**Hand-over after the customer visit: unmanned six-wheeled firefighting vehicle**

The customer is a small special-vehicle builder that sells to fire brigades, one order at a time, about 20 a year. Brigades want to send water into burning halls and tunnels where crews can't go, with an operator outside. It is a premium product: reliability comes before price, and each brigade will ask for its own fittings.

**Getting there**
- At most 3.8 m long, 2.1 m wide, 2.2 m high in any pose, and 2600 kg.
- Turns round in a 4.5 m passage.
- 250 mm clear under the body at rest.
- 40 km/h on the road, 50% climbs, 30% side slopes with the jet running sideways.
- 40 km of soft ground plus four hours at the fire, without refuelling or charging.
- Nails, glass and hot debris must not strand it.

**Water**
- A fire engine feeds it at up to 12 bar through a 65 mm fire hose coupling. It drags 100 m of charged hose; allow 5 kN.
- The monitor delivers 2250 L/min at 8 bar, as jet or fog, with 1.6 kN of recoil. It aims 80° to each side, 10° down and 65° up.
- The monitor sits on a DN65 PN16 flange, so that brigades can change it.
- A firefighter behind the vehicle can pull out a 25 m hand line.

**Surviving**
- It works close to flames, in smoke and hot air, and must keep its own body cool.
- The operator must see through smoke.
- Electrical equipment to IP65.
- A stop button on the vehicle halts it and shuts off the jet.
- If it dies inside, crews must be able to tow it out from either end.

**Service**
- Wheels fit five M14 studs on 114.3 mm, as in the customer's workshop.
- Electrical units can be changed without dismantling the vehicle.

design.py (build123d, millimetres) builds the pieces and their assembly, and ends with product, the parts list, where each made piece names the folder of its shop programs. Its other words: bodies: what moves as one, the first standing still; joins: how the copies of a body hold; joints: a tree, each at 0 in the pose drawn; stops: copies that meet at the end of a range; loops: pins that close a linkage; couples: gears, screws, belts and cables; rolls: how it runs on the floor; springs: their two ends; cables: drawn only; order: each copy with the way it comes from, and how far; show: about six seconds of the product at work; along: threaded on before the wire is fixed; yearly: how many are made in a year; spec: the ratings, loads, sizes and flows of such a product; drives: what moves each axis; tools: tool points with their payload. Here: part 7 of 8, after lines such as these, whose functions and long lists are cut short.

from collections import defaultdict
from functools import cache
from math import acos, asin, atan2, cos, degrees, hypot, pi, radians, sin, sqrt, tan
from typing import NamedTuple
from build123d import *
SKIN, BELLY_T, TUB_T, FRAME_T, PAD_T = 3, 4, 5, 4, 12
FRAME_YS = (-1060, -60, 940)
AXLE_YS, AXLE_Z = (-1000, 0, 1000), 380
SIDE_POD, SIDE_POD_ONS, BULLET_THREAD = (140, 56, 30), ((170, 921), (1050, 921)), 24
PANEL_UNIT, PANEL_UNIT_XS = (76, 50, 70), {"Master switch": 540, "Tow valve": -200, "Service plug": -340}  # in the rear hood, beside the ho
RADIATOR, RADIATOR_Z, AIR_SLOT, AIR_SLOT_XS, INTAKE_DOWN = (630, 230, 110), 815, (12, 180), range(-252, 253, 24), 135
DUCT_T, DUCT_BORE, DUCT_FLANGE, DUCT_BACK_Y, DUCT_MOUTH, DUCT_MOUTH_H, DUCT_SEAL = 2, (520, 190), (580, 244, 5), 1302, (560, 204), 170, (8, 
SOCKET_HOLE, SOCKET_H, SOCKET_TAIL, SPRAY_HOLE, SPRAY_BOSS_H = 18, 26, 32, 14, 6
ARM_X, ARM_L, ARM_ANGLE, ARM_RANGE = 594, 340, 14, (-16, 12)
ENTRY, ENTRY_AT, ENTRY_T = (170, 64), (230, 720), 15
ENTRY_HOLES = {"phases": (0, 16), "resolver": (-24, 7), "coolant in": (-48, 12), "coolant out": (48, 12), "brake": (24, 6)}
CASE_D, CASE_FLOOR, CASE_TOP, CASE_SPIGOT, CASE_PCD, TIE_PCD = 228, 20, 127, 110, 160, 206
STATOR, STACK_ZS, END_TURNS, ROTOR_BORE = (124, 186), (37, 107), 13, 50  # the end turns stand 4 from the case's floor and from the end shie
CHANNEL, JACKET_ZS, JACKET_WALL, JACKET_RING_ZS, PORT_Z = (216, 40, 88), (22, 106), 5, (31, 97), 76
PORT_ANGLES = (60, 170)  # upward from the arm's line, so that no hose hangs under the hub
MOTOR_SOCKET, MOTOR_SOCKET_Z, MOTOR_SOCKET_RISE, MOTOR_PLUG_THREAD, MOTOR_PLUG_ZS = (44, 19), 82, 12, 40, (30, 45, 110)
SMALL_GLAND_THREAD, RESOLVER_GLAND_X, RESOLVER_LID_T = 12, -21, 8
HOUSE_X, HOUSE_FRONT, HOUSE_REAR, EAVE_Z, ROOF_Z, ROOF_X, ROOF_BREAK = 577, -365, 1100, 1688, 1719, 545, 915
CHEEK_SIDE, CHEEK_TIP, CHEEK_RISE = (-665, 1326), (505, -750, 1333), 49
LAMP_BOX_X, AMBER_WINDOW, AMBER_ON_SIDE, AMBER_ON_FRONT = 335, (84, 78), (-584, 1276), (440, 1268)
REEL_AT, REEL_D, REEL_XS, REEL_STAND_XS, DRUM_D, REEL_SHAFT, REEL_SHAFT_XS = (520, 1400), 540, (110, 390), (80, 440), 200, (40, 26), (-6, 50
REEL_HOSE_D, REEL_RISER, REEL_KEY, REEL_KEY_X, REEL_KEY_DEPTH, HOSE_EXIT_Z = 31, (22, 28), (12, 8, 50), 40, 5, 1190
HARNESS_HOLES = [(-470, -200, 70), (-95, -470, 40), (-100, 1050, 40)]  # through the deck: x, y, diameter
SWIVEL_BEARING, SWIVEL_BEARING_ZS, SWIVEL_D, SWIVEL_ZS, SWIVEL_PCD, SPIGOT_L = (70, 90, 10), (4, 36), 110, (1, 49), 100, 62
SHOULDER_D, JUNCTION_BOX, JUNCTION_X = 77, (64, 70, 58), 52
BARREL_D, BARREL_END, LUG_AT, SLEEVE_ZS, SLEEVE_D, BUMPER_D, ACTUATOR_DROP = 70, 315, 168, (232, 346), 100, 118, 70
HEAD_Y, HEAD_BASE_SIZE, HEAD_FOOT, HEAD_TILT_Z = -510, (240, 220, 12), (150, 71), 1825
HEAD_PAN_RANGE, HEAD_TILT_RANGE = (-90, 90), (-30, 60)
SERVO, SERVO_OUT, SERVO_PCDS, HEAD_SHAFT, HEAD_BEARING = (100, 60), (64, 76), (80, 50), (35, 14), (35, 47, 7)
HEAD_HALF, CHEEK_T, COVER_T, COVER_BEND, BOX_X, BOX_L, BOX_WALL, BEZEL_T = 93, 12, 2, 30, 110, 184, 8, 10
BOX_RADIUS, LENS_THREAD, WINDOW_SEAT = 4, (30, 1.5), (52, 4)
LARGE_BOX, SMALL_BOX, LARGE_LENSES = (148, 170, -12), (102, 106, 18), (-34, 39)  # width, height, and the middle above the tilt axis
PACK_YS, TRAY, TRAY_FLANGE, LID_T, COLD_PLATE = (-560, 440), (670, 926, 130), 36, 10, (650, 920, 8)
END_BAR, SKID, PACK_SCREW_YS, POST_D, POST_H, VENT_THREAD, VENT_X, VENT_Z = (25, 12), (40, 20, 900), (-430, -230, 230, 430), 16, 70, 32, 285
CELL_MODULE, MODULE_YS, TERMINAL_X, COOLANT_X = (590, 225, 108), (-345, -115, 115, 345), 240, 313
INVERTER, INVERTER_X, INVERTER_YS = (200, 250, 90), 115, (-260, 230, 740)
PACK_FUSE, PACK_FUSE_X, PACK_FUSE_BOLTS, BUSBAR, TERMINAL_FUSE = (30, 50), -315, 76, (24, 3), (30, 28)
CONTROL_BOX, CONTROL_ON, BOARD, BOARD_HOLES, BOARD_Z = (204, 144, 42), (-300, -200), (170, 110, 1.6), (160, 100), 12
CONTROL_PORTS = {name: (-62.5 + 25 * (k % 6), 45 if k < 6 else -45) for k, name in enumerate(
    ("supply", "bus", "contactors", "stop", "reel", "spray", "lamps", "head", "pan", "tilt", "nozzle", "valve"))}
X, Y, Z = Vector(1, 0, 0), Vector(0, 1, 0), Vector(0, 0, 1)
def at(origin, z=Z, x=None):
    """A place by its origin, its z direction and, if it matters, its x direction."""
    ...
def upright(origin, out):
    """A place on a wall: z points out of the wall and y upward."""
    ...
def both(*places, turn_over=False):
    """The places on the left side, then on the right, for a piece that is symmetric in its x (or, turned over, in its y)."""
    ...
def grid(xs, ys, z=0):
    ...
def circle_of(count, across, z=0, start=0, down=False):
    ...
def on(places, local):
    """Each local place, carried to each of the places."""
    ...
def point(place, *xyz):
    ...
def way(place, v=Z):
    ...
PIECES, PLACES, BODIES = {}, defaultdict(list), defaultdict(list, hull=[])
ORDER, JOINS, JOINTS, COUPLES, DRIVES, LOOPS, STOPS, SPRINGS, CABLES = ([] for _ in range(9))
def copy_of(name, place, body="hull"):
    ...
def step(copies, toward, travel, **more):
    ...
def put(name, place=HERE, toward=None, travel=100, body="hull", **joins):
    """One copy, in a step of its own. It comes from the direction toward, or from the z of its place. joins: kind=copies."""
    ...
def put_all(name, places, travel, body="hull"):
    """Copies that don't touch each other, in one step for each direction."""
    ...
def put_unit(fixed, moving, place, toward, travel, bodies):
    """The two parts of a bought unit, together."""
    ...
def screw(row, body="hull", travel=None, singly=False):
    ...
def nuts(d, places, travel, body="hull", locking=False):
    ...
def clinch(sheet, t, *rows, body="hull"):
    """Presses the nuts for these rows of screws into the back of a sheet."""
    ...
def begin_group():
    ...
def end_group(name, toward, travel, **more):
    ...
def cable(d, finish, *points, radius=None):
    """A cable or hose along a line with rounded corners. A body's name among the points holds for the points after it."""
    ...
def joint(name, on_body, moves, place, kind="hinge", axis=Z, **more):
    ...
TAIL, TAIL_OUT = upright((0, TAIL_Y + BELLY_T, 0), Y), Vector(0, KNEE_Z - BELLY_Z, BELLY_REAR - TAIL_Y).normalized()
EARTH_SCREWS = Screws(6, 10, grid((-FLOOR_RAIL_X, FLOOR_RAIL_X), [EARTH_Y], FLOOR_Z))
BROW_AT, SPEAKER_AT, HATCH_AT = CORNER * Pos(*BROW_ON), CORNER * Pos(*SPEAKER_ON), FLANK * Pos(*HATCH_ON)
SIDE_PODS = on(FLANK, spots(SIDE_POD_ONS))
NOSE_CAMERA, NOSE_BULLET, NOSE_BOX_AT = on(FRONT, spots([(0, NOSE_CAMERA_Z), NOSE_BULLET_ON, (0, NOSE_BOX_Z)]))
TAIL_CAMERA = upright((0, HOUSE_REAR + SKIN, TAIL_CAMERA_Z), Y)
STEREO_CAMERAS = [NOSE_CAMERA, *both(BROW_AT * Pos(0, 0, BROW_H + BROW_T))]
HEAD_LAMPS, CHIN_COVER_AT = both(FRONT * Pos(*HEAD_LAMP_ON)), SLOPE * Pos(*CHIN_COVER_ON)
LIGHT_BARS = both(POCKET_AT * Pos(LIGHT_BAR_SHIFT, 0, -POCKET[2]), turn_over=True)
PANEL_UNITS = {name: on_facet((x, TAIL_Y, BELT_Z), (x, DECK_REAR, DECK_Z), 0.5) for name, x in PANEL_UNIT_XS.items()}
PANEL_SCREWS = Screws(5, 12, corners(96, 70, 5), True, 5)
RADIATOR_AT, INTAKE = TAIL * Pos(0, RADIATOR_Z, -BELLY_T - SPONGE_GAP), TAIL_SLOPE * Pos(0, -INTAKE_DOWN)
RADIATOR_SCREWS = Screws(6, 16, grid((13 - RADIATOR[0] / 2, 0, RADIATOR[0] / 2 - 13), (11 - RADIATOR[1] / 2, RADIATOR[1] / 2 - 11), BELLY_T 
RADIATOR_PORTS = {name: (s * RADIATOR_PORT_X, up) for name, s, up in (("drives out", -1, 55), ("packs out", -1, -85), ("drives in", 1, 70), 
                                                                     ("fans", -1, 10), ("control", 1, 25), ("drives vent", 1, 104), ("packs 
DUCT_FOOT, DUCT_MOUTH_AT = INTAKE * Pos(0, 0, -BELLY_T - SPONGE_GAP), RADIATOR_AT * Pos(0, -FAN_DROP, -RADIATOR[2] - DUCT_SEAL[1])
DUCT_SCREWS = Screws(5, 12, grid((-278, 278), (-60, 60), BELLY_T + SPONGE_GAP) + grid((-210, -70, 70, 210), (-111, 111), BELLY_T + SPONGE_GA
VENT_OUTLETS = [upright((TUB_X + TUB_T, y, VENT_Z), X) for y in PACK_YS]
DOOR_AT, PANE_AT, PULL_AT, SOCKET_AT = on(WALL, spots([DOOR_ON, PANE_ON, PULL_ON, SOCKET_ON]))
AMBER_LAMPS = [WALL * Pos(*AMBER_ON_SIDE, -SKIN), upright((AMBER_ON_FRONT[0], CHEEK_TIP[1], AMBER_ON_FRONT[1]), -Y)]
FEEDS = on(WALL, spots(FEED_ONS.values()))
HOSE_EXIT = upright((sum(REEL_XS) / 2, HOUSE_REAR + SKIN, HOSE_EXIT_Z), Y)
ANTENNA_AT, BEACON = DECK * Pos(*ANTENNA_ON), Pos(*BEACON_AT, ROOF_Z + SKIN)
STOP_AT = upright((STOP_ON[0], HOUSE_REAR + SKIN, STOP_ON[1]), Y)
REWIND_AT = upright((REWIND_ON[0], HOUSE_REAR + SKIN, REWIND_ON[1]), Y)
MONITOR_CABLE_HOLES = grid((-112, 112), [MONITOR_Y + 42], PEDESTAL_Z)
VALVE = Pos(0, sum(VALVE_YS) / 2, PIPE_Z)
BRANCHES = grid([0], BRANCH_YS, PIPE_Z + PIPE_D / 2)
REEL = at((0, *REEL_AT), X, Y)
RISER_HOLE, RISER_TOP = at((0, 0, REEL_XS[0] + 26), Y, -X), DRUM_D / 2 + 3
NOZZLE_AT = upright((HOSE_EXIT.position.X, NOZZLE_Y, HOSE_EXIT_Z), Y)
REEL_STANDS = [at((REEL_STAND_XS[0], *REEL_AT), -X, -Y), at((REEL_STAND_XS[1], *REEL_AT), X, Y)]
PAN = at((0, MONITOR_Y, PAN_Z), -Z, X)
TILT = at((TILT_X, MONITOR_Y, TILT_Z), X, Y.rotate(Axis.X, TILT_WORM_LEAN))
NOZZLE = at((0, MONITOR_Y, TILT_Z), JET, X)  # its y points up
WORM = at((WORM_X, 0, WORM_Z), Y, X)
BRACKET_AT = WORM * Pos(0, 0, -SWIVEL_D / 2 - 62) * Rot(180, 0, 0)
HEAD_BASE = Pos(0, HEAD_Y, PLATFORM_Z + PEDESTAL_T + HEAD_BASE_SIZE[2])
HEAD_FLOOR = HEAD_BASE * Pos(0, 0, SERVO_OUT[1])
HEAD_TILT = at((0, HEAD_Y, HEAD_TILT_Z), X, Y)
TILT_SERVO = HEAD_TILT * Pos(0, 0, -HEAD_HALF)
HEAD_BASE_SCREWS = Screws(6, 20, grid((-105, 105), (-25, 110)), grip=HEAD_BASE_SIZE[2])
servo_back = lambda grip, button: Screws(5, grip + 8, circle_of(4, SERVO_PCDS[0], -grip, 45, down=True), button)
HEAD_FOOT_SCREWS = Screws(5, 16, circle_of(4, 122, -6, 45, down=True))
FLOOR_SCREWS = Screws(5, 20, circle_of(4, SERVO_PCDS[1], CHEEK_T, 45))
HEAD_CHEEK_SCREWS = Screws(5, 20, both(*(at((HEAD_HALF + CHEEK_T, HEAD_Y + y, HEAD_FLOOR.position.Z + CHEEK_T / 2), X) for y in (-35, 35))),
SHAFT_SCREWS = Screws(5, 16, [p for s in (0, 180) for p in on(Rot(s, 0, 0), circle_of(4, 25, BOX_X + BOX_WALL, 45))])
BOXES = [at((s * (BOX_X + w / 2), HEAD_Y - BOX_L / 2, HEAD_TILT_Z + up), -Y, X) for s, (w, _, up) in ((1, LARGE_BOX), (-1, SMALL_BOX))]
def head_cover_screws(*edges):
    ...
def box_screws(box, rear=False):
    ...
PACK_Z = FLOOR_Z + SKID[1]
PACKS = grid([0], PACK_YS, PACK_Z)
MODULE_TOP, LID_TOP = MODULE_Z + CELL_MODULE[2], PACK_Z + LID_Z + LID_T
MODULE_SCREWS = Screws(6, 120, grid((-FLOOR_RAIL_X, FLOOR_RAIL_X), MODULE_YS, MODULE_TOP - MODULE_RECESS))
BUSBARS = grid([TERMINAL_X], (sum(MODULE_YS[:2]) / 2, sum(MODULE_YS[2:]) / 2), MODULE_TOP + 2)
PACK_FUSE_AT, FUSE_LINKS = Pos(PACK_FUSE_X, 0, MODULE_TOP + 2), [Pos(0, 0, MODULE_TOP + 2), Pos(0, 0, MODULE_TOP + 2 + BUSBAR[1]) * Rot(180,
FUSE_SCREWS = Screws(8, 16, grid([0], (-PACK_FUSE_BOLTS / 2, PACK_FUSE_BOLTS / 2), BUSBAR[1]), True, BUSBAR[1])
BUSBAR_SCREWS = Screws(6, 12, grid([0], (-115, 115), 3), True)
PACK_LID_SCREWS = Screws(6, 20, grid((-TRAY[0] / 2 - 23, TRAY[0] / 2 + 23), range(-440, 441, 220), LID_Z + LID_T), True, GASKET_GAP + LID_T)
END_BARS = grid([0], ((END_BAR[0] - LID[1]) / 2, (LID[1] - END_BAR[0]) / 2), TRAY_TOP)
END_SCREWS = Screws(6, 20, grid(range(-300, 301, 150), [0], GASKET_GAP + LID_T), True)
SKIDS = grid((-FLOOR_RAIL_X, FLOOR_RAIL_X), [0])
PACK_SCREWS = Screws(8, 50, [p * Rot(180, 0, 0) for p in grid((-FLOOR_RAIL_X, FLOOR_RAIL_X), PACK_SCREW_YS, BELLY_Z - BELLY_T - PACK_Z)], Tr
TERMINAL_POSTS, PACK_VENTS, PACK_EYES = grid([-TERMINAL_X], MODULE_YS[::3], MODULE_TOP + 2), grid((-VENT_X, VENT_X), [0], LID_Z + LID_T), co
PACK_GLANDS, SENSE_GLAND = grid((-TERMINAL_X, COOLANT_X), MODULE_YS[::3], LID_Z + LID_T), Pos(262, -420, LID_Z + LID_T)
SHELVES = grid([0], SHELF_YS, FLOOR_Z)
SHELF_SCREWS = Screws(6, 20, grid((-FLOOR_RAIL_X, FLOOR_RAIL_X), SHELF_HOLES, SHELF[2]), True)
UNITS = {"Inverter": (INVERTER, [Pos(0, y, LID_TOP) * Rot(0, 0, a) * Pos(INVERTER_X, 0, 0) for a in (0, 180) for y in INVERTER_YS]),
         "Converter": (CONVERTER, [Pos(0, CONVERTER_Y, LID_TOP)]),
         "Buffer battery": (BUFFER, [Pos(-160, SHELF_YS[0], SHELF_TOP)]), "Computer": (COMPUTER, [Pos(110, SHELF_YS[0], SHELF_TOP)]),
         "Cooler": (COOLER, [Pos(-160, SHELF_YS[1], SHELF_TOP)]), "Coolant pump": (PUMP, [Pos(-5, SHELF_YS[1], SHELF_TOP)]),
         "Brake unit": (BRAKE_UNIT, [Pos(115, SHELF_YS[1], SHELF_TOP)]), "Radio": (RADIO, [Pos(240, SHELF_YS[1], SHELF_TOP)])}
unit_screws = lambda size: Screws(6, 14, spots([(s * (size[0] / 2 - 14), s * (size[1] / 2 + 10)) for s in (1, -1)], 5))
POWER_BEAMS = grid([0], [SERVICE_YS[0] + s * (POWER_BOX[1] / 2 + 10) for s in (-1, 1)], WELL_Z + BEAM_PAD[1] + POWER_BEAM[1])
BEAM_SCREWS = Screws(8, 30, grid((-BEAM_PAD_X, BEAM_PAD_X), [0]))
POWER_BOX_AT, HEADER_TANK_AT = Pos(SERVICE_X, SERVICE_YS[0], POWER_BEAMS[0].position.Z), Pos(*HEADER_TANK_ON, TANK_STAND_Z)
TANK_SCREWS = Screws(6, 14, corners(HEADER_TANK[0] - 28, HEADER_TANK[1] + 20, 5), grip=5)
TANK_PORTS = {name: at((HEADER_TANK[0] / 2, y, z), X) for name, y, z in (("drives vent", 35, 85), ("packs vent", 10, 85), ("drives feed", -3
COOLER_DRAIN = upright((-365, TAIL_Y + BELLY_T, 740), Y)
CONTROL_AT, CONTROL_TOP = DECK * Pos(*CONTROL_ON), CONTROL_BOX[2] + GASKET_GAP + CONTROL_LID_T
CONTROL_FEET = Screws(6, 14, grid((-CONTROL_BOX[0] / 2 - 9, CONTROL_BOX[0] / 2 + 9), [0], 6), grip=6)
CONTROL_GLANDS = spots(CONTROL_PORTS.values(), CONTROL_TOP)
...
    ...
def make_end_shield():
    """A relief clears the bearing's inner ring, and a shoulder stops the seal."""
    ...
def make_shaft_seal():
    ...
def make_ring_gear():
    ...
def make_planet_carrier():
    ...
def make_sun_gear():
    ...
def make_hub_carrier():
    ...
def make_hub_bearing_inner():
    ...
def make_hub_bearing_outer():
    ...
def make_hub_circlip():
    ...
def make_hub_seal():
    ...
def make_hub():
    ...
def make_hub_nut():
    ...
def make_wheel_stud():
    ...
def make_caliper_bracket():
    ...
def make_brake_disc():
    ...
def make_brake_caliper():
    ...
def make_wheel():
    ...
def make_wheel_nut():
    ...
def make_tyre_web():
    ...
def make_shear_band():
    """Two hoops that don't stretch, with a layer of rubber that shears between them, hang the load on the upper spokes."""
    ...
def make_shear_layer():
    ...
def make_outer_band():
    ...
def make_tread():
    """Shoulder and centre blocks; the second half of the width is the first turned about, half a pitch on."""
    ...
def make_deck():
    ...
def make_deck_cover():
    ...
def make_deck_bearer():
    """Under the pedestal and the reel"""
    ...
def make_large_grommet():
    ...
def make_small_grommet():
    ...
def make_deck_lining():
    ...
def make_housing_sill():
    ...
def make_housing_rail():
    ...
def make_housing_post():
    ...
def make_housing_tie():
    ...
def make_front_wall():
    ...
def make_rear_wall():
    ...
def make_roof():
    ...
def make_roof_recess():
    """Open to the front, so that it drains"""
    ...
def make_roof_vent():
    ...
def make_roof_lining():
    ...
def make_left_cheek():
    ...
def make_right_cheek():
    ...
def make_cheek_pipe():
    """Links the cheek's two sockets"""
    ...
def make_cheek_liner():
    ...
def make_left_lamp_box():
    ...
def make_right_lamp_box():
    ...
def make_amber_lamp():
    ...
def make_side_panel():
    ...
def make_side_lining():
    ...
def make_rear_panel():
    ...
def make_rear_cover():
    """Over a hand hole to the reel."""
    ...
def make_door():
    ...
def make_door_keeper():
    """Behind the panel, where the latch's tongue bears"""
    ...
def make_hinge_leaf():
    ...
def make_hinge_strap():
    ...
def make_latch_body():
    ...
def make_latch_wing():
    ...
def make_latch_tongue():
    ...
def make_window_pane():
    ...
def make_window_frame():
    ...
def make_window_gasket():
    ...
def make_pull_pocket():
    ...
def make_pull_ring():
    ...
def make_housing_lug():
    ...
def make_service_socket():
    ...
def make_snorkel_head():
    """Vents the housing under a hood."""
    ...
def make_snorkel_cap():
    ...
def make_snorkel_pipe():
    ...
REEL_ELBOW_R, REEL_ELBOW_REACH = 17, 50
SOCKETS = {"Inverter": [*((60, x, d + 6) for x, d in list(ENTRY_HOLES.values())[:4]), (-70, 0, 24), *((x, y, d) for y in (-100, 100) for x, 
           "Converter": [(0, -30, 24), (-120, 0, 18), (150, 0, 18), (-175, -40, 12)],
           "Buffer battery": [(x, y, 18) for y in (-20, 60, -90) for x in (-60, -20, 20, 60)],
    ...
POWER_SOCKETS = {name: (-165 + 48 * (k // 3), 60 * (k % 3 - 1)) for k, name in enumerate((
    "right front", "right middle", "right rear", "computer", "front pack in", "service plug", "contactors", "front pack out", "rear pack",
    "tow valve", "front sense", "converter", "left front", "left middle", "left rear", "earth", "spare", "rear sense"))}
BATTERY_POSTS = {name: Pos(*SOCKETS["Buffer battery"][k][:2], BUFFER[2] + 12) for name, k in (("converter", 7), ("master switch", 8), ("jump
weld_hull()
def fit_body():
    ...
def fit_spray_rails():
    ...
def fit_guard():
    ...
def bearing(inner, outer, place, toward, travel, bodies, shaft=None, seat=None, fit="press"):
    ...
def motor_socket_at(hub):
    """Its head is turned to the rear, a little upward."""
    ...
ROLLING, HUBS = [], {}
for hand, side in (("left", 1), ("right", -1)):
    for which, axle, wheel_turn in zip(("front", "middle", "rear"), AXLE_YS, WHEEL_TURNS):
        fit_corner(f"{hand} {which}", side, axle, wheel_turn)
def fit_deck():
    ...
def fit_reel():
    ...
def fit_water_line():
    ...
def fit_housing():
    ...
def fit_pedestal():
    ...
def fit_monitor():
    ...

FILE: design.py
def fit_camera_head():
    body, boxes = "camera body", "camera boxes"
    begin_group()
    put("Head base", HEAD_BASE)
    pan = put_unit("Head servo", "Head servo output", HEAD_BASE, Z, 20, ("hull", body))
    put("Head foot", HEAD_BASE)
    for row in (servo_back(6, False)._replace(length=16), HEAD_FOOT_SCREWS):
        screw(row.on(HEAD_BASE))
    put("Head floor", HEAD_FLOOR, body=body)
    screw(FLOOR_SCREWS.on(HEAD_FLOOR), body)
    cheeks = [put("Head cheek", HEAD_TILT * Pos(0, 0, z), X * s, 20, body) for z, s in ((HEAD_HALF, 1), (-HEAD_HALF - CHEEK_T, -1))]
    screw(HEAD_CHEEK_SCREWS, body)
    tilt = put_unit("Head servo", "Head servo output", TILT_SERVO, Z, 150, (body, boxes))
    screw(servo_back(CHEEK_T, True).on(TILT_SERVO), body)
    shaft = put("Head shaft", HEAD_TILT, travel=240, body=boxes)
    for cheek, z, s in zip(cheeks, (HEAD_HALF + 3, -HEAD_HALF - 10), (1, -1)):
        bearing("Head bearing inner", "Head bearing outer", HEAD_TILT * Pos(0, 0, z), X * s, 30, (boxes, body), shaft, cheek, "glue")
    put("Set screw M8", TILT_SERVO * at((0, HEAD_SHAFT[0] / 2 + 10, 68), Y), travel=60, body=boxes)
    put("Head front cover", toward=-Y + Z * 0.2, body=body)
    put("Head rear cover", toward=Y, body=body)
    screw(head_cover_screws(0, 1, 3, 4, 5), body)
    for name, place, s in zip(("Large", "Small"), BOXES, (1, -1)):
        put(f"{name} camera box", place, X * s, 30, boxes)
    screw(SHAFT_SCREWS.on(HEAD_TILT), boxes)
    optics = ([("Long wave camera", "Germanium window", LARGE_LENSES[0]), ("Short wave camera", "Sapphire window", LARGE_LENSES[1])], [("Daylight camera", "Sapphire window", 0)])
    for name, box, place, cameras in zip(("Large", "Small"), (LARGE_BOX, SMALL_BOX), BOXES, optics):
        rear_at = place * Pos(0, 0, -BOX_L) * Rot(0, 180, 0)
        put_all(f"{name} box gasket", [place, rear_at], 10, boxes)
        begin_group()
        plate = put(f"{name} bezel", place, body=boxes)
        for camera, window, up in cameras:
            put(camera, place * Pos(0, up, 0), Y, 20, boxes)
            put(window, place * Pos(0, up, BEZEL_T - WINDOW_SEAT[1]), travel=10, body=boxes, glue=plate)
        end_group(f"{name} bezel", -Y, 80)
        put(f"{name} box back", rear_at, travel=30, body=boxes)
        for rear in (False, True):
            screw(box_screws(box, rear).on(place), boxes)
    end_group("camera head", Z, 100)
    screw(HEAD_BASE_SCREWS.on(HEAD_BASE))
    joint("camera pan", "hull", body, HEAD_BASE, range=HEAD_PAN_RANGE)
    joint("camera tilt", body, boxes, HEAD_TILT, axis=-Z, range=HEAD_TILT_RANGE)
    DRIVES.extend({"joint": name, "by": unit, "rated": 20, "peak": 40, "speed": 60} for name, unit in (("camera pan", pan), ("camera tilt", tilt)))


def fit_units(y, within, travel):
    for name, (size, places) in UNITS.items():
        if abs(places[0].position.Y - y) < within:
            put_all(name, places, travel)
            screw(unit_screws(size).on(places), travel=travel)


def fit_electrics():
    for pack, which in zip(PACKS, ("Front", "Rear")):
        begin_group()
        tray = put("Battery tray", pack)
        clinch(tray, SKIN, PACK_LID_SCREWS.on(pack))
        for s, bar in zip((-1, 1), END_BARS):
            end = put("Tray end", pack * upright((0, s * TRAY[1] / 2, 0), Y * s), weld=tray)
            put("End bar", pack * bar, Y * s, weld=end)
        for skid in SKIDS:
            put("Pack skid", pack * skid, -Z, 30)
        put("Cold plate", pack, travel=160)
        put_all("Battery module", on(pack, grid([0], MODULE_YS)), 160)
        screw(MODULE_SCREWS.on(pack))
        put_all("Busbar", on(pack, BUSBARS), 40)
        screw(BUSBAR_SCREWS.on(on(pack, BUSBARS)), travel=40)
        begin_group()
        put("Pack fuse", fuse := pack * PACK_FUSE_AT)
        for link in FUSE_LINKS:
            put("Fuse link", pack * link, Z, 10)
        screw(FUSE_SCREWS.on(fuse))
        nuts(FUSE_SCREWS.d, FUSE_SCREWS.on(fuse).behind(BUSBAR[1]), 12)
        end_group(f"{which} pack's fuse", Z, 80)
        screw(BUSBAR_SCREWS.on(pack * Pos(-TERMINAL_X, 0, MODULE_TOP + 2)), travel=40)
        put_all("Terminal post", on(pack, TERMINAL_POSTS), 40)
        put("Pack gasket", pack, travel=80)
        put(f"{which} pack lid", pack, travel=80)
        screw(PACK_LID_SCREWS.on(pack))
        screw(END_SCREWS.on(on(pack, END_BARS)))
        for name, places in (("Cable gland", PACK_GLANDS), ("Small gland", [SENSE_GLAND]), ("Pack vent", PACK_VENTS), ("Pack eye", PACK_EYES)):
            put_all(name, on(pack, places), 70)
        end_group(f"{which} pack", Z, 800)
        screw(PACK_SCREWS.on(pack))
    under_hood = [Y * -260, Z * 700]
    put("Radiator gasket", RADIATOR_AT, -Y, 20, glue="Tail-1")
    step([copy_of("Radiator", RADIATOR_AT)], None, 0, path=under_hood)
    screw(RADIATOR_SCREWS.on(RADIATOR_AT))
    put("Duct gasket", DUCT_FOOT, -TAIL_OUT, 20, glue="Tail-1")
    begin_group()
    flange = put("Duct flange", DUCT_FOOT)
    mouth = put("Duct mouth", toward=-TAIL_OUT, weld=flange)
    sides = [put("Duct side", Pos(x, 0, 0), X * s, weld=(flange, mouth)) for s, x in ((1, DUCT_BORE[0] / 2), (-1, -DUCT_BORE[0] / 2 - DUCT_T))]
    put("Duct back", toward=-Y, weld=(flange, mouth, *sides))
    put("Duct seal", DUCT_MOUTH_AT, travel=20, glue=mouth)
    end_group("air duct", None, 0, path=under_hood)
    screw(DUCT_SCREWS.on(DUCT_FOOT))
    for name, place in PANEL_UNITS.items():
        put(name, place)
        screw(PANEL_SCREWS.on(place))
    screw(EARTH_SCREWS, travel=200)
    through_frame = lambda y: [Z * 200, Z * 200 + Y * (-500 if y > 0 else 500), Z * 900 + Y * (-500 if y > 0 else 500)]
    for place, which in zip(SHELVES, ("Front", "Rear")):
        begin_group()
        put(f"{which} shelf", place)
        fit_units(place.position.Y, 1, 30)
        if which == "Front":
            put_all("Terminal fuse", on(UNITS["Buffer battery"][1], list(BATTERY_POSTS.values())), 30)
        end_group(f"{which} shelf", None, 0, path=through_frame(place.position.Y))
    screw(SHELF_SCREWS.on(SHELVES), travel=250)
    fit_units(0, FRAME_YS[2], 700)
    put_all("Power beam", POWER_BEAMS, 250)
    screw(BEAM_SCREWS.on(POWER_BEAMS), travel=220)
    put("Header tank", HEADER_TANK_AT, travel=170)
    screw(TANK_SCREWS.on(HEADER_TANK_AT), travel=160)


def fit_control_box():
    begin_group()
    put("Control box", CONTROL_AT)
    put("Control board", CONTROL_AT * Pos(0, 0, BOARD_Z), travel=50)
    screw(BOARD_SCREWS.on(CONTROL_AT), travel=50)
    put("Control seal", CONTROL_AT, travel=20)
    put("Control lid", CONTROL_AT, travel=20)
    screw(CONTROL_LID_SCREWS.on(CONTROL_AT))
    put_all("Small gland", on(CONTROL_AT, CONTROL_GLANDS), 12)
    end_group("control box", Z, 100)
    screw(CONTROL_FEET.on(CONTROL_AT))


# Supply rails and drivers
#   350 V, 400 A: eight modules in series, with a 450 A fuse in the middle of each pack, through the fuses and two contactors of the power box, to the six inverters and the converter.
#     The link between the two packs runs through the box's main fuse and the service plug in the rear hood; each pack's protection boards report to the box by one lead.
#     The rail floats. The power box and the charger each have an earth lead to a screw of their own in the hull's floor rails.
#   24 V, 80 A: the converter, buffered by the lead battery. The master switch in the rear hood lies between these two and the battery's fuse block, which feeds
#     the computer, the inverters' logic, the brake unit (8 A), the pump (8 A), the fans (13 A), the radio, the reel motor (21 A) and the control board (16 A, fused at 25 A).
#     The right service socket takes jump leads to the battery. Each of the three leads that meet the battery's plus has a 100 A fuse on its post.
#   On the control board each branch has its fuse: bridges 15 A, head servos 5 A, lamps 5 A, spray 2 A, and 3 A for the stop loop and the regulator.
#   5 V, 1 A: the control board's regulator, for its processor, its CAN driver and the aim motors' absolute encoders.
#   Wheel motor (120 A peak) and resolver: each on its own inverter, by a phase cable that plugs into the motor's socket, and a resolver cable.
#   Brakes: a hydraulic line from the brake unit to each caliper. The tow valve in the rear hood lets them off when there is no power.
#     Its switch is in series with the contactors' coils, so the vehicle cannot be driven until the valve is shut again.
#   Pan motor, tilt motor (3.5 A peak each), nozzle actuator and valve actuator: four bridges on the control board, one cable each.
#   Spray valve, and amber lamps with beacon: two low-side switches on the control board. Reel motor and head servos: own drivers, on its CAN; the rewind button goes to the reel's.
#   Cameras, light bars, head lamps, loudspeakers and radio: the computer, one cable each.
#   Stop button: one contact is in series with the contactors' coils and the relay that feeds the control board's drives, so the main valve's spring shuts off the jet.
#     The other is in series with the brake unit's holding coil, so its spring applies the brakes. The spray goes on.
# Drives and packs have a coolant loop each: pump, load, cooler, a core of the radiator, pump. Each is filled from its half of the header tank, to which its core vents.
#   When the air is hotter than the coolant, the cooler's controller (fed with the pump, on CAN) stops the fans and turns both loops past the radiator;
#   its water valve then gives their heat to fire water, and lets that out through the tail.
POWER, SIGNAL, EARTH, COOLANT, WATER = "#e07018 rubber", "#1c1c1e rubber", "#8cb428 rubber", "#2850a0 rubber", "#7a1c18 rubber"


def plug(unit, k, copy=0):
    size, places = UNITS[unit]
    return point(places[copy], *SOCKETS[unit][k][:2], size[2] + 12)


def power(name):
    return point(POWER_BOX_AT, *POWER_SOCKETS[name], -12)


def fused(name):
    return point(UNITS["Buffer battery"][1][0] * BATTERY_POSTS[name], 0, 0, TERMINAL_FUSE[1])


def lifted(p, z):
    return Vector(p[0] if isinstance(p, tuple) else p.X, p[1] if isinstance(p, tuple) else p.Y, z)


def span(d, finish, start, end, z, *via):
    """Rises from start to the height z, runs by the points, and comes down on end."""
    cable(d, finish, start, *(lifted(p, z) for p in (start, *via, end)), end)


def lead(d, start, z, via, device, depth, behind=40, finish=SIGNAL):
    """The same, to the back of a device that stands so deep in its wall."""
    back = point(device, 0, 0, -depth - behind)
    down = [back] * (abs(back.Z - z) > 1)
    cable(d, finish, start, *(lifted(p, z) for p in (start, *via, back)), *down, point(device, 0, 0, -depth))


def wire_corner(corner, side, k):
    """From the inverter or the brake unit through the tub's wall, and in a loop behind the arm to the hub. Outside, the lines wear fire sleeves and stay above the belly."""
    axle, arm = AXLE_YS[k], f"{corner} arm"
    hub = lambda x, up, z: point(HUBS[corner], x, -side * up, z)
    upper, lower = ("coolant in", "coolant out")[::side]
    rim = CASE_D / 2 + JACKET_WALL + 13
    to_port = lambda angle, x: [hub(rim * cos(radians(angle)), rim * sin(radians(angle)), z) for z in (x - ARM_X, PORT_Z - 22)]
    socket = motor_socket_at(HUBS[corner])
    for place in on(socket, circle_of(3, 9)):
        cable(7, POWER, arm, point(place, 0, 0, END_TURNS - STACK_ZS[0]), point(place, 0, 0, MOTOR_SOCKET_Z))
    routes = {"phases": (POWER, ARM_X - MOTOR_SOCKET_Z, [(390, 590)], (370, 425), [point(socket * MOTOR_PLUG_AT, 0, 0, MOTOR_PLUG_ZS[2])]),
              "resolver": (SIGNAL, 480, [(310, 570)], (220, 410), [hub(RESOLVER_GLAND_X, 0, 480 - ARM_X), hub(RESOLVER_GLAND_X, 0, -CASE_FLOOR)]),
              upper: (COOLANT, 478, [(230, 600)], (130, 530), to_port(PORT_ANGLES[0], 478)),
              lower: (COOLANT, 548, [(350, 560)], (260, 400), to_port(PORT_ANGLES[1], 548)),
              "brake": (SIGNAL, 564, [(290, 620)], (170, 520), [hub(-20, 175, -20), hub(110, 150, 30), hub(172, 0, 40), hub(172, 0, 196)])}
    for n, (name, (offset, d)) in enumerate(ENTRY_HOLES.items()):
        finish, x, fixed, moving, at_hub = routes[name]
        copy, y = k + 3 * (side < 0), axle + ENTRY_AT[0] + side * offset
        start, lane_x = (plug("Brake unit", copy), 335 - 8 * k) if name == "brake" else (plug("Inverter", n, copy), 295 - side * offset)
        lane = [(side * lane_x, v, ENTRY_AT[1]) for v in (start.Y, y)] if abs(start.Y - y) > 1 else []
        cable(d, finish, start, lifted(start, ENTRY_AT[1]), *lane, (side * x, y, ENTRY_AT[1]), *((side * x, axle + v, z) for v, z in fixed),
              arm, (side * x, axle + moving[0], moving[1]), *at_hub)

def wire_hull():
    terminals = [point(place, 0, 0, POST_H) for place in on(PACKS, TERMINAL_POSTS)]
    spouts = [point(pack, COOLANT_X, y, MODULE_TOP + POST_H) for pack in PACKS for y in MODULE_YS[::3]]
    behind = lambda name, x=0: PANEL_UNITS[name] * Pos(x, 0, 0)
    level_behind = lambda name, room: point(PANEL_UNITS[name], 0, 0, -PANEL_UNIT[2] - room).Z
    for k, (socket, z) in {0: ("front pack in", 790), 1: ("front pack out", 780), 3: ("rear pack", 790)}.items():
        span(16, POWER, terminals[k], power(socket), z)
    for start, x in ((power("service plug"), -18), (terminals[2], 18)):
        lead(16, start, 845, [(-250 - x, 1000)], behind("Service plug", x), PANEL_UNIT[2], 70, POWER)
    lead(14, fused("master switch"), level_behind("Master switch", 60), [(60, -900), (60, 1100)], behind("Master switch"), PANEL_UNIT[2], 60)
    lead(8, plug("Brake unit", 9), z := level_behind("Tow valve", 70), [], behind("Tow valve", -18), PANEL_UNIT[2], 70)
    cable(6, SIGNAL, start := power("tow valve"), lifted(start, 870), (-100, 900, 870), (-218, 1200, z), *(point(behind("Tow valve", 18), 0, 0, -PANEL_UNIT[2] - v) for v in (70, 0)))
    for k, (pack, socket) in enumerate(zip(PACKS, ("front sense", "rear sense"))):
        span(6, SIGNAL, lifted((pack * SENSE_GLAND).position, PACK_Z + MODULE_TOP), power(socket), 745)
        for vent, outlet in zip(PACK_VENTS[::-1], both(VENT_OUTLETS[k])):
            cable(VENT_THREAD, SIGNAL, start := point(pack * vent, 0, 0, 40), lifted(start, VENT_Z), point(outlet, 0, 0, -28))
    for screw_at, end, via in zip(EARTH_SCREWS.places, (plug("Converter", 3), power("earth")), ([], [(330, -700)])):
        span(8, EARTH, point(screw_at, 0, 0, EARTH_SCREWS.d), end, 770, *via)
    span(14, POWER, power("converter"), plug("Converter", 0), 828)
    span(12, SIGNAL, plug("Converter", 1), fused("converter"), 872, (-120, -1000))
    span(8, SIGNAL, plug("Buffer battery", 3), plug("Computer", 0), 620)
    span(6, SIGNAL, plug("Buffer battery", 4), plug("Coolant pump", 4), 930, (-200, 900))
    span(6, SIGNAL, plug("Buffer battery", 2), plug("Radio", 0), 940, (-180, 900))
    span(8, SIGNAL, plug("Buffer battery", 10), plug("Brake unit", 6), 960, (-160, 900))
    span(6, SIGNAL, plug("Inverter", 8, 2), plug("Brake unit", 8), 755)
    span(6, SIGNAL, plug("Inverter", 5, 5), plug("Cooler", 9), 755)
    span(6, SIGNAL, plug("Coolant pump", 10), plug("Cooler", 10), 630)
    span(6, SIGNAL, plug("Computer", 23), plug("Radio", 1), 930, (90, -900), (90, 900))
    span(7, SIGNAL, plug("Computer", 19), power("computer"), 760)
    radiator, stub = lambda name: RADIATOR_AT * Pos(*RADIATOR_PORTS[name]), RADIATOR[2] + 12
    for d, finish, start, via, name in ((8, SIGNAL, plug("Buffer battery", 9), [(-20, -900), (-20, 900)], "fans"), (6, SIGNAL, plug("Cooler", 11), [], "control"),
                                        (16, COOLANT, plug("Coolant pump", 3), [], "drives out"), (16, COOLANT, plug("Coolant pump", 5), [], "packs out"),
                                        (16, COOLANT, plug("Cooler", 3), [], "drives in"), (16, COOLANT, plug("Cooler", 7), [], "packs in")):
        lead(d, start, radiator(name).position.Z, via, radiator(name), stub, 110, finish)
    for k, (loop, bypass) in enumerate((("drives", 4), ("packs", 8))):
        tank = lambda name, z: point(HEADER_TANK_AT * TANK_PORTS[f"{loop} {name}"], 0, 0, z)
        span(16, COOLANT, plug("Cooler", bypass), plug("Coolant pump", 6 + k), 660 + 20 * k)
        cable(16, COOLANT, tank("feed", 12), lifted(inlet := plug("Coolant pump", 8 + k), tank("feed", 12).Z), inlet)
        cable(8, COOLANT, *(point(radiator(f"{loop} vent"), 0, 0, -stub - v) for v in (0, 55)), tank("vent", 70 + 25 * k), tank("vent", 12))
    cable(19, WATER, start := plug("Cooler", 6), lifted(start, COOLER_DRAIN.position.Z), point(COOLER_DRAIN, 0, 0, -240), point(COOLER_DRAIN, 0, 0, -SOCKET_TAIL))
    span(16, COOLANT, plug("Coolant pump", 1), spouts[3], 680, (20, 900))
    span(16, COOLANT, spouts[2], spouts[1], 650)
    span(16, COOLANT, spouts[0], plug("Cooler", 1), 660, (245, -700), (245, 900))
    for side, hand in ((1, "left"), (-1, "right")):
        first, (fore, aft) = 3 * (side < 0), (5, 8)[::side]
        for k, which in enumerate(("front", "middle", "rear")):
            span(16, POWER, power(f"{hand} {which}"), plug("Inverter", 4, first + k), 810)
            wire_corner(f"{hand} {which}", side, k)
        for n, (d, finish) in enumerate(((6, SIGNAL), (12, COOLANT), (8, SIGNAL))):
            for k in (0, 1):
                span(d, finish, plug("Inverter", aft + n, first + k), plug("Inverter", fore + n, first + k + 1), 755)
        span(6, SIGNAL, plug("Computer", 7 + 4 * (side > 0)), plug("Inverter", fore, first), 700)
        span(8, SIGNAL, plug("Buffer battery", 5 + (side > 0)), plug("Inverter", fore + 2, first), 725)
        span(12, COOLANT, plug("Coolant pump", 1 + side), plug("Inverter", aft + 1, first + 2), 690)
        span(12, COOLANT, plug("Inverter", fore + 1, first), plug("Cooler", 1 + side), 696, (side * 226, INVERTER_YS[0] - 100), (side * 226, 900))

        mine = lambda place: both(place)[side < 0]
        devices = ((HEAD_LAMPS[0], 45, 60), (SPEAKER_AT, 36, 50), (STEREO_CAMERAS[1], 50, 55), (LIGHT_BARS[0], 0, 45))
        for n, (device, depth, room) in enumerate(devices):
            lead(6, plug("Computer", (1, 2, 4, 5, 16, 17, 20, 21)[n + 4 * (side > 0)]), 905 + 12 * n + 30 * (n > 0), [(side * 380, -1500 + 20 * n)], mine(device), depth, room)
        for n, pod in enumerate(SIDE_PODS):
            lead(5, plug("Computer", (3, 6, 18, 22)[n + 2 * (side > 0)]), 975 + 10 * n, [(side * 100, -1120), (side * 100, pod.position.Y)], mine(pod), 40 - SIDE_POD[2])
    lead(6, plug("Computer", 12), 780, [], NOSE_CAMERA, 50)
    lead(5, plug("Computer", 8), 760, [], NOSE_BULLET, 40)
    cable(6, SIGNAL, start := plug("Radio", 2), lifted(start, 960), lifted(ANTENNA_AT.position, 960), point(ANTENNA_AT, 0, 0, -10))


def port(name):
    return point(CONTROL_AT, *CONTROL_PORTS[name], BOARD_Z + BOARD[2])


def wire_housing():
    def below(k, end):
        """Down through the large grommet, and on to a unit in the hull."""
        hole, z = Vector(*HARNESS_HOLES[0][:2]) + (X * 21).rotate(Axis.Z, 40 * k), 992 + 6 * k
        if end == power("contactors"):
            return [lifted(hole, 1240 + 12 * k), lifted(hole, z), (-330, hole.Y, z), (-240, hole.Y, 855), lifted(end, 855), end]
        return [lifted(hole, 1240 + 12 * k), lifted(hole, z), *[(-280 + 14 * k, -950 if end.Y < 0 else -150, z)] * (not FRAME_YS[0] < end.Y < FRAME_YS[1]), lifted(end, z), end]

    for k, (name, end) in enumerate((("supply", plug("Buffer battery", 0)), ("bus", plug("Computer", 10)), ("contactors", power("contactors")))):
        cable(7, SIGNAL, port(name), lifted(port(name), 1240 + 12 * k), *below(k, end))
    motor_end = lambda up, off: point(REEL_STANDS[0], 230 + off, 62 + up, 42)
    cable(10, SIGNAL, motor_end(-15, 0), motor_end(-15, 70), (-380, 0, 1276), *below(3, plug("Buffer battery", 1)))
    for k, (place, d, unit, socket) in enumerate(zip(both(SOCKET_AT), (12, 6), ("Converter", "Computer"), (2, 9)), 4):
        cable(d, POWER if d > 6 else SIGNAL, point(place, 0, 0, -30), point(place, 0, 0, -90), point(place, 0, 110, -150), (-440, 800, 1240 + 12 * k), *below(k, plug(unit, socket)))
    lead(6, port("stop"), 1420, [], STOP_AT * Pos(4, 0, 0), 40)
    for k, (d, place, depth, end) in enumerate(((6, STOP_AT * Pos(-4, 0, 0), 40, plug("Brake unit", 7)), (10, both(SOCKET_AT)[1] * Pos(19, 0, 0), 30, fused("jump leads")), (6, TAIL_CAMERA, 50, plug("Computer", 15))), 6):
        cable(d, SIGNAL, point(place, 0, 0, -depth), point(place, 0, 0, -depth - 70), (-420, 780, 1240 + 12 * k), *below(k, end))
    cable(5, SIGNAL, point(REWIND_AT, 0, 0, -40), point(REWIND_AT, 0, 0, -110), *(point(REEL_STANDS[0], x, 40, 42) for x in (-400, -58)))
    cable(6, SIGNAL, port("reel"), lifted(port("reel"), 1477), motor_end(15, 70), motor_end(15, 0))
    span(6, SIGNAL, port("spray"), point(BRANCHES[0], 0, 0, 26 + 104), 1400)
    span(7, SIGNAL, port("valve"), point(VALVE, 0, 0, 230), 1460)

    def lamp_run(k, up):
        """From behind the front wall to the back of an amber lamp: left side, left front, right side, right front."""
        lamp = both(*AMBER_LAMPS)[k]
        x = (AMBER_ON_FRONT[0] if k % 2 else CHEEK_TIP[0] + 20) * (1 if k < 2 else -1)
        end = lifted(point(lamp, 0, 0, -30), 1280 + up)
        return [(x, HOUSE_FRONT + 75, end.Z), *[(x, end.Y, end.Z)] * (k % 2 == 0), end]

    cable(5, SIGNAL, port("lamps"), lifted(port("lamps"), 1210), (-500, -290, 1210), *lamp_run(2, -5))
    for a, b, up in ((2, 3, 5), (3, 1, -5), (1, 0, 5)):
        cable(5, SIGNAL, *lamp_run(a, up)[::-1], *lamp_run(b, up))
    cable(5, SIGNAL, *lamp_run(0, -5)[::-1], lifted(BEACON.position, 1600), point(BEACON, 0, 0, -10))

    for side in (1, -1):
        mine = lambda place: both(place)[side < 0]
        cable(19, WATER, *(point(BRANCHES[0], side * x, 0, 56) for x in (45, 220)), *(point(mine(FEEDS[0]), 0, 0, z) for z in (-180, -SOCKET_TAIL)))
    union = point(REEL, 0, -50, REEL_SHAFT_XS[1] + 42)
    cable(25, WATER, start := point(BRANCHES[1], 0, 0, 82), lifted(start, 1420), (union.X - 30, 220, 1420), (union.X - 30, 290, 1185), lifted(union, 1185), union)
    span(25, WATER, point(BRANCHES[2], 0, 0, 82), plug("Cooler", 5), 1400)
    wind_reel()


def wind_reel():
    """Four layers of glowing hose, from the elbow outward."""
    half, elbow = (REEL_XS[1] - REEL_XS[0] - REEL_HOSE_D) / 2 - 1, REEL * RISER_HOLE * Pos(0, 0, RISER_TOP + REEL_ELBOW_R)
    quarters, through = 4 * int(2 * half / REEL_HOSE_D), [["reel", point(elbow, REEL_ELBOW_REACH, 0, 0), way(elbow, X)]]
    for k in range(2, 4 * quarters - 1):
        layer, along = divmod(k, quarters)
        turned = REEL * Rot(0, 0, 90 * (k + 1))
        through.append(["reel", point(turned, (DRUM_D + REEL_HOSE_D) / 2 + 2 + layer * REEL_HOSE_D, 0, sum(REEL_XS) / 2 + (-1) ** layer * half * (2 * along / quarters - 1)), way(turned, Y)])
    through.insert(1, ["reel", point(REEL, -DRUM_D / 2 - REEL_ELBOW_R - 10, 0, RISER_HOLE.position.Z), way(REEL, -Y)])
    CABLES.append({"d": REEL_HOSE_D, "finish": (glowing := "#c8f070 rubber"), "through": through})
    cable(REEL_HOSE_D, glowing, last := through[-1][1], last + Y * 200, point(HOSE_EXIT, 0, 0, -180), point(NOZZLE_AT, 0, 0, -70))


def wire_monitor():
    def to_pedestal(name, k):
        """Through the notch in the front wall, beside the water line."""
        x, z = -58 - 11 * k, 1175
        return [port(name), lifted(port(name), 1215 + 10 * k), (x, -300, 1215 + 10 * k), (x, -325, z), (x, -420, z)]

    motor_end = lambda swivel, off: point(swivel * WORM, 0, 0, -SWIVEL_D / 2 - 70 - off)
    junction = lambda x, y: point(TILT * BRACKET_AT, x, 0, 0) + way(TILT * BRACKET_AT) * 30 - X * y
    right, left = (hole.position for hole in MONITOR_CABLE_HOLES)
    cable(7, SIGNAL, *to_pedestal("pan", 1), (-69, -620, 1260), (100, -700, 1260), (112, -780, 1180), lifted(left, 1180), lifted(left, 1340), (100, -740, 1400), motor_end(PAN, 45), motor_end(PAN, 0))
    cable(7, SIGNAL, *to_pedestal("tilt", 2), (right.X, -700, 1175), lifted(right + Y * 3, 1175), lifted(right + Y * 3, 1340), (-180, -790, 1480),
          "turret", (-20, -720, 1500), junction(JUNCTION_X + 16, 80), junction(JUNCTION_X + 16, JUNCTION_BOX[1] / 2))
    cable(7, SIGNAL, "turret", point(TILT * BRACKET_AT, JUNCTION_X - JUNCTION_BOX[0] / 2, 0, 45), motor_end(TILT, 37), motor_end(TILT, 0), radius=20)
    nozzle = lambda *xyz: point(NOZZLE, *xyz)
    cable(5, SIGNAL, *to_pedestal("nozzle", 3), (right.X - 10, -700, 1175), lifted(right - Y * 4, 1175), lifted(right - Y * 4, 1340), (-110, -810, 1470),
          "turret", (-50, -810, 1570), "barrel", nozzle(-25, 58, -50), nozzle(0, 56, 150), nozzle(-55, 40, 190), "sleeve", nozzle(-65, -ACTUATOR_DROP - 6, SLEEVE_ZS[0] + 15), nozzle(-24, -ACTUATOR_DROP - 6, SLEEVE_ZS[0] + 15))

    base, hollow = lambda *xyz: point(HEAD_BASE, *xyz), (HEAD_SHAFT[0] + 3) / 2
    cable(5, SIGNAL, *to_pedestal("head", 0), (-58, -440, 1300), base(0, 2, -200), base(0, 2, 12), base(0, hollow, 12))
    cable(4, SIGNAL, base(-hollow, 0, 16), base(-6, 0, 16), "camera body", base(-6, 0, 120), base(-60, 0, 160), point(TILT_SERVO, 0, -SERVO[0] / 2, 33))
    for k, (box, up, off) in enumerate(((BOXES[0], LARGE_LENSES[0], 2.2), (BOXES[0], LARGE_LENSES[1], -2.2), (BOXES[1], 0, 0))):
        start, hole, s = plug("Computer", (13, 14, 24)[k]), Vector(*HARNESS_HOLES[1][:2]) + Y * (7 * k - 7), 1 if k < 2 else -1
        tilt = lambda x, z=0: Vector(x, HEAD_Y + off, HEAD_TILT_Z + z)
        cable(4, SIGNAL, start, lifted(start, 1020), lifted(hole, 1020), lifted(hole, 1380), base(5 * k - 1, -7, -110), "camera body", base(5 * k - 1, -7, 110), tilt(30 + 8 * k, -90),
              "camera boxes", tilt(30 + 8 * k), tilt(s * (BOX_X + 26)), point(box, 0, up, -120), point(box, 0, up, -62))


fit_body()
fit_electrics()
fit_deck()
fit_reel()
fit_water_line()
fit_control_box()
fit_spray_rails()
fit_housing()
fit_pedestal()
fit_camera_head()
fit_monitor()
fit_guard()
wire_hull()
wire_housing()
wire_monitor()


if __name__ == "__main__":
    assembly = Compound(children=[
        *[place * make_front_tub_side() for place in PLACES["Front tub side"]],  # Front tub side
        *[place * make_rear_tub_side() for place in PLACES["Rear tub side"]],  # Rear tub side
        *[place * make_suspension_pad() for place in PLACES["Suspension pad"]],  # Suspension pad
        *[place * make_pivot_rib() for place in PLACES["Pivot rib"]],  # Pivot rib
        *[place * make_short_pivot_rib() for place in PLACES["Short pivot rib"]],  # Short pivot rib
        *[place * make_tow_gusset() for place in PLACES["Tow gusset"]],  # Tow gusset
        *[place * make_belly() for place in PLACES["Belly"]],  # Belly
        *[place * make_nose() for place in PLACES["Nose"]],  # Nose
        *[place * make_tail() for place in PLACES["Tail"]],  # Tail
        *[place * make_floor_rail() for place in PLACES["Floor rail"]],  # Floor rail
        *[place * make_cross_frame() for place in PLACES["Cross frame"]],  # Cross frame
        *[place * make_left_front_well() for place in PLACES["Left front well"]],  # Left front well
        *[place * make_right_front_well() for place in PLACES["Right front well"]],  # Right front well
        *[place * make_rear_well() for place in PLACES["Rear well"]],  # Rear well
        *[place * make_left_front_flank() for place in PLACES["Left front flank"]],  # Left front flank
        *[place * make_left_rear_flank() for place in PLACES["Left rear flank"]],  # Left rear flank
        *[place * make_right_front_flank() for place in PLACES["Right front flank"]],  # Right front flank
        *[place * make_right_rear_flank() for place in PLACES["Right rear flank"]],  # Right rear flank
        *[place * make_corner_panel() for place in PLACES["Corner panel"]],  # Corner panel
        *[place * make_rear_corner() for place in PLACES["Rear corner"]],  # Rear corner
        *[place * make_hood() for place in PLACES["Hood"]],  # Hood
        *[place * make_hood_hatch() for place in PLACES["Hood hatch"]],  # Hood hatch
        *[place * make_rear_hood() for place in PLACES["Rear hood"]],  # Rear hood
        *[place * make_left_flare() for place in PLACES["Left flare"]],  # Left flare
        *[place * make_left_front_flare() for place in PLACES["Left front flare"]],  # Left front flare
        *[place * make_right_flare() for place in PLACES["Right flare"]],  # Right flare
        *[place * make_right_front_flare() for place in PLACES["Right front flare"]],  # Right front flare
        *[place * make_arch_lip() for place in PLACES["Arch lip"]],  # Arch lip
        *[place * make_front_arch_lip() for place in PLACES["Front arch lip"]],  # Front arch lip
        *[place * make_eye_pad() for place in PLACES["Eye pad"]],  # Eye pad
        *[place * make_eye_boss() for place in PLACES["Eye boss"]],  # Eye boss
        *[place * make_lifting_eye() for place in PLACES["Lifting eye"]],  # Lifting eye
        *[place * make_lamp_pocket() for place in PLACES["Lamp pocket"]],  # Lamp pocket
        *[place * make_lamp_tail() for place in PLACES["Lamp tail"]],  # Lamp tail
        *[place * make_light_bar() for place in PLACES["Light bar"]],  # Light bar
        *[place * make_brow() for place in PLACES["Brow"]],  # Brow
        *[place * make_driving_camera() for place in PLACES["Driving camera"]],  # Driving camera
        *[place * make_camera_frame() for place in PLACES["Camera frame"]],  # Camera frame
        *[place * make_loudspeaker() for place in PLACES["Loudspeaker"]],  # Loudspeaker
        *[place * make_speaker_grille() for place in PLACES["Speaker grille"]],  # Speaker grille
        *[place * make_speaker_ring() for place in PLACES["Speaker ring"]],  # Speaker ring
        *[place * make_hatch_frame() for place in PLACES["Hatch frame"]],  # Hatch frame
        *[place * make_hatch_cover() for place in PLACES["Hatch cover"]],  # Hatch cover
        *[place * make_side_pod() for place in PLACES["Side pod"]],  # Side pod
        *[place * make_bullet_camera() for place in PLACES["Bullet camera"]],  # Bullet camera
        *[place * make_head_lamp() for place in PLACES["Head lamp"]],  # Head lamp
        *[place * make_nose_box() for place in PLACES["Nose box"]],  # Nose box
        *[place * make_nose_plate() for place in PLACES["Nose plate"]],  # Nose plate
        *[place * make_chin_cover() for place in PLACES["Chin cover"]],  # Chin cover
        *[place * make_guard_post() for place in PLACES["Guard post"]],  # Guard post
        *[place * make_guard_horn() for place in PLACES["Guard horn"]],  # Guard horn
        *[place * make_guard_leg() for place in PLACES["Guard leg"]],  # Guard leg
        *[place * make_guard_cap() for place in PLACES["Guard cap"]],  # Guard cap
        *[place * make_guard_bar() for place in PLACES["Guard bar"]],  # Guard bar
        *[place * make_guard_wing() for place in PLACES["Guard wing"]],  # Guard wing
        *[place * make_guard_rung() for place in PLACES["Guard rung"]],  # Guard rung
        *[place * make_skid_plate() for place in PLACES["Skid plate"]],  # Skid plate
        *[place * make_guard_stay() for place in PLACES["Guard stay"]],  # Guard stay
        *[place * make_guard_foot() for place in PLACES["Guard foot"]],  # Guard foot
        *[place * make_nut_plate() for place in PLACES["Nut plate"]],  # Nut plate
        *[place * make_guard_spacer() for place in PLACES["Guard spacer"]],  # Guard spacer
        *[place * make_tow_lug() for place in PLACES["Tow lug"]],  # Tow lug
        *[place * make_shackle() for place in PLACES["Shackle"]],  # Shackle
        *[place * make_shackle_pin() for place in PLACES["Shackle pin"]],  # Shackle pin
        *[place * make_left_spray_rail() for place in PLACES["Left spray rail"]],  # Left spray rail
        *[place * make_right_spray_rail() for place in PLACES["Right spray rail"]],  # Right spray rail
        *[place * make_rail_plug() for place in PLACES["Rail plug"]],  # Rail plug
        *[place * make_pipe_socket() for place in PLACES["Pipe socket"]],  # Pipe socket
        *[place * make_wall_socket() for place in PLACES["Wall socket"]],  # Wall socket
        *[place * make_spray_boss() for place in PLACES["Spray boss"]],  # Spray boss
        *[place * make_spray_nozzle() for place in PLACES["Spray nozzle"]],  # Spray nozzle
        *[place * make_rail_bracket() for place in PLACES["Rail bracket"]],  # Rail bracket
        *[place * make_rail_u_bolt() for place in PLACES["Rail U-bolt"]],  # Rail U-bolt
        *[place * make_trailing_arm() for place in PLACES["Trailing arm"]],  # Trailing arm
        *[place * make_pivot_stub() for place in PLACES["Pivot stub"]],  # Pivot stub
        *[place * make_pivot_bearing_cone() for place in PLACES["Pivot bearing cone"]],  # Pivot bearing cone
        *[place * make_pivot_bearing_cup() for place in PLACES["Pivot bearing cup"]],  # Pivot bearing cup
        *[place * make_pivot_seal() for place in PLACES["Pivot seal"]],  # Pivot seal
        *[place * make_pivot_nut() for place in PLACES["Pivot nut"]],  # Pivot nut
        *[place * make_pivot_cap() for place in PLACES["Pivot cap"]],  # Pivot cap
        *[place * make_damper_body() for place in PLACES["Damper body"]],  # Damper body
        *[place * make_damper_rod() for place in PLACES["Damper rod"]],  # Damper rod
        *[place * make_coil_spring() for place in PLACES["Coil spring"]],  # Coil spring
        *[place * make_spring_seat() for place in PLACES["Spring seat"]],  # Spring seat
        *[place * make_seat_lock_ring() for place in PLACES["Seat lock ring"]],  # Seat lock ring
        *[place * make_damper_pin() for place in PLACES["Damper pin"]],  # Damper pin
        *[place * make_washer_m20() for place in PLACES["Washer M20"]],  # Washer M20
        *[place * make_cable_entry() for place in PLACES["Cable entry"]],  # Cable entry
        *[place * make_motor_case() for place in PLACES["Motor case"]],  # Motor case
        *[place * make_water_jacket() for place in PLACES["Water jacket"]],  # Water jacket
        *[place * make_jacket_o_ring() for place in PLACES["Jacket O-ring"]],  # Jacket O-ring
        *[place * make_coolant_elbow() for place in PLACES["Coolant elbow"]],  # Coolant elbow
        *[place * make_cable_gland() for place in PLACES["Cable gland"]],  # Cable gland
        *[place * make_small_gland() for place in PLACES["Small gland"]],  # Small gland
        *[place * make_stator() for place in PLACES["Stator"]],  # Stator
        *[place * make_rotor() for place in PLACES["Rotor"]],  # Rotor
        *[place * make_rotor_shaft() for place in PLACES["Rotor shaft"]],  # Rotor shaft
        *[place * make_rotor_key() for place in PLACES["Rotor key"]],  # Rotor key
        *[place * make_rear_bearing_inner() for place in PLACES["Rear bearing inner"]],  # Rear bearing inner
        *[place * make_rear_bearing_outer() for place in PLACES["Rear bearing outer"]],  # Rear bearing outer
        *[place * make_wave_spring() for place in PLACES["Wave spring"]],  # Wave spring
        *[place * make_front_bearing_inner() for place in PLACES["Front bearing inner"]],  # Front bearing inner
        *[place * make_front_bearing_outer() for place in PLACES["Front bearing outer"]],  # Front bearing outer
        *[place * make_resolver_stator() for place in PLACES["Resolver stator"]],  # Resolver stator
        *[place * make_resolver_rotor() for place in PLACES["Resolver rotor"]],  # Resolver rotor
        *[place * make_resolver_lid() for place in PLACES["Resolver lid"]],  # Resolver lid
        *[place * make_resolver_gasket() for place in PLACES["Resolver gasket"]],  # Resolver gasket
        *[place * make_end_shield() for place in PLACES["End shield"]],  # End shield
        *[place * make_shaft_seal() for place in PLACES["Shaft seal"]],  # Shaft seal
        *[place * make_ring_gear() for place in PLACES["Ring gear"]],  # Ring gear
        *[place * make_planet_carrier() for place in PLACES["Planet carrier"]],  # Planet carrier
        *[place * make_sun_gear() for place in PLACES["Sun gear"]],  # Sun gear
        *[place * make_hub_carrier() for place in PLACES["Hub carrier"]],  # Hub carrier
        *[place * make_hub_bearing_inner() for place in PLACES["Hub bearing inner"]],  # Hub bearing inner
        *[place * make_hub_bearing_outer() for place in PLACES["Hub bearing outer"]],  # Hub bearing outer
        *[place * make_hub_circlip() for place in PLACES["Hub circlip"]],  # Hub circlip
        *[place * make_hub_seal() for place in PLACES["Hub seal"]],  # Hub seal
        *[place * make_hub() for place in PLACES["Hub"]],  # Hub
        *[place * make_hub_nut() for place in PLACES["Hub nut"]],  # Hub nut
        *[place * make_wheel_stud() for place in PLACES["Wheel stud"]],  # Wheel stud
        *[place * make_caliper_bracket() for place in PLACES["Caliper bracket"]],  # Caliper bracket
        *[place * make_brake_disc() for place in PLACES["Brake disc"]],  # Brake disc
        *[place * make_brake_caliper() for place in PLACES["Brake caliper"]],  # Brake caliper
        *[place * make_wheel() for place in PLACES["Wheel"]],  # Wheel
        *[place * make_wheel_nut() for place in PLACES["Wheel nut"]],  # Wheel nut
        *[place * make_tyre_web() for place in PLACES["Tyre web"]],  # Tyre web
        *[place * make_shear_band() for place in PLACES["Shear band"]],  # Shear band
        *[place * make_shear_layer() for place in PLACES["Shear layer"]],  # Shear layer
        *[place * make_outer_band() for place in PLACES["Outer band"]],  # Outer band
        *[place * make_tread() for place in PLACES["Tread"]],  # Tread
        *[place * make_deck() for place in PLACES["Deck"]],  # Deck
        *[place * make_deck_cover() for place in PLACES["Deck cover"]],  # Deck cover
        *[place * make_deck_bearer() for place in PLACES["Deck bearer"]],  # Deck bearer
        *[place * make_large_grommet() for place in PLACES["Large grommet"]],  # Large grommet
        *[place * make_small_grommet() for place in PLACES["Small grommet"]],  # Small grommet
        *[place * make_deck_lining() for place in PLACES["Deck lining"]],  # Deck lining
        *[place * make_housing_sill() for place in PLACES["Housing sill"]],  # Housing sill
        *[place * make_housing_rail() for place in PLACES["Housing rail"]],  # Housing rail

        *[place * make_housing_post() for place in PLACES["Housing post"]],  # Housing post
        *[place * make_housing_tie() for place in PLACES["Housing tie"]],  # Housing tie
        *[place * make_front_wall() for place in PLACES["Front wall"]],  # Front wall
        *[place * make_rear_wall() for place in PLACES["Rear wall"]],  # Rear wall
        *[place * make_roof() for place in PLACES["Roof"]],  # Roof
        *[place * make_roof_recess() for place in PLACES["Roof recess"]],  # Roof recess
        *[place * make_roof_vent() for place in PLACES["Roof vent"]],  # Roof vent
        *[place * make_roof_lining() for place in PLACES["Roof lining"]],  # Roof lining
        *[place * make_left_cheek() for place in PLACES["Left cheek"]],  # Left cheek
        *[place * make_right_cheek() for place in PLACES["Right cheek"]],  # Right cheek
        *[place * make_cheek_pipe() for place in PLACES["Cheek pipe"]],  # Cheek pipe
        *[place * make_cheek_liner() for place in PLACES["Cheek liner"]],  # Cheek liner
        *[place * make_left_lamp_box() for place in PLACES["Left lamp box"]],  # Left lamp box
        *[place * make_right_lamp_box() for place in PLACES["Right lamp box"]],  # Right lamp box
        *[place * make_amber_lamp() for place in PLACES["Amber lamp"]],  # Amber lamp
        *[place * make_side_panel() for place in PLACES["Side panel"]],  # Side panel
        *[place * make_side_lining() for place in PLACES["Side lining"]],  # Side lining
        *[place * make_rear_panel() for place in PLACES["Rear panel"]],  # Rear panel
        *[place * make_rear_cover() for place in PLACES["Rear cover"]],  # Rear cover
        *[place * make_door() for place in PLACES["Door"]],  # Door
        *[place * make_door_keeper() for place in PLACES["Door keeper"]],  # Door keeper
        *[place * make_hinge_leaf() for place in PLACES["Hinge leaf"]],  # Hinge leaf
        *[place * make_hinge_strap() for place in PLACES["Hinge strap"]],  # Hinge strap
        *[place * make_latch_body() for place in PLACES["Latch body"]],  # Latch body
        *[place * make_latch_wing() for place in PLACES["Latch wing"]],  # Latch wing
        *[place * make_latch_tongue() for place in PLACES["Latch tongue"]],  # Latch tongue
        *[place * make_window_pane() for place in PLACES["Window pane"]],  # Window pane
        *[place * make_window_frame() for place in PLACES["Window frame"]],  # Window frame
        *[place * make_window_gasket() for place in PLACES["Window gasket"]],  # Window gasket
        *[place * make_pull_pocket() for place in PLACES["Pull pocket"]],  # Pull pocket
        *[place * make_pull_ring() for place in PLACES["Pull ring"]],  # Pull ring
        *[place * make_housing_lug() for place in PLACES["Housing lug"]],  # Housing lug
        *[place * make_service_socket() for place in PLACES["Service socket"]],  # Service socket
        *[place * make_snorkel_head() for place in PLACES["Snorkel head"]],  # Snorkel head
        *[place * make_snorkel_cap() for place in PLACES["Snorkel cap"]],  # Snorkel cap
        *[place * make_snorkel_pipe() for place in PLACES["Snorkel pipe"]],  # Snorkel pipe
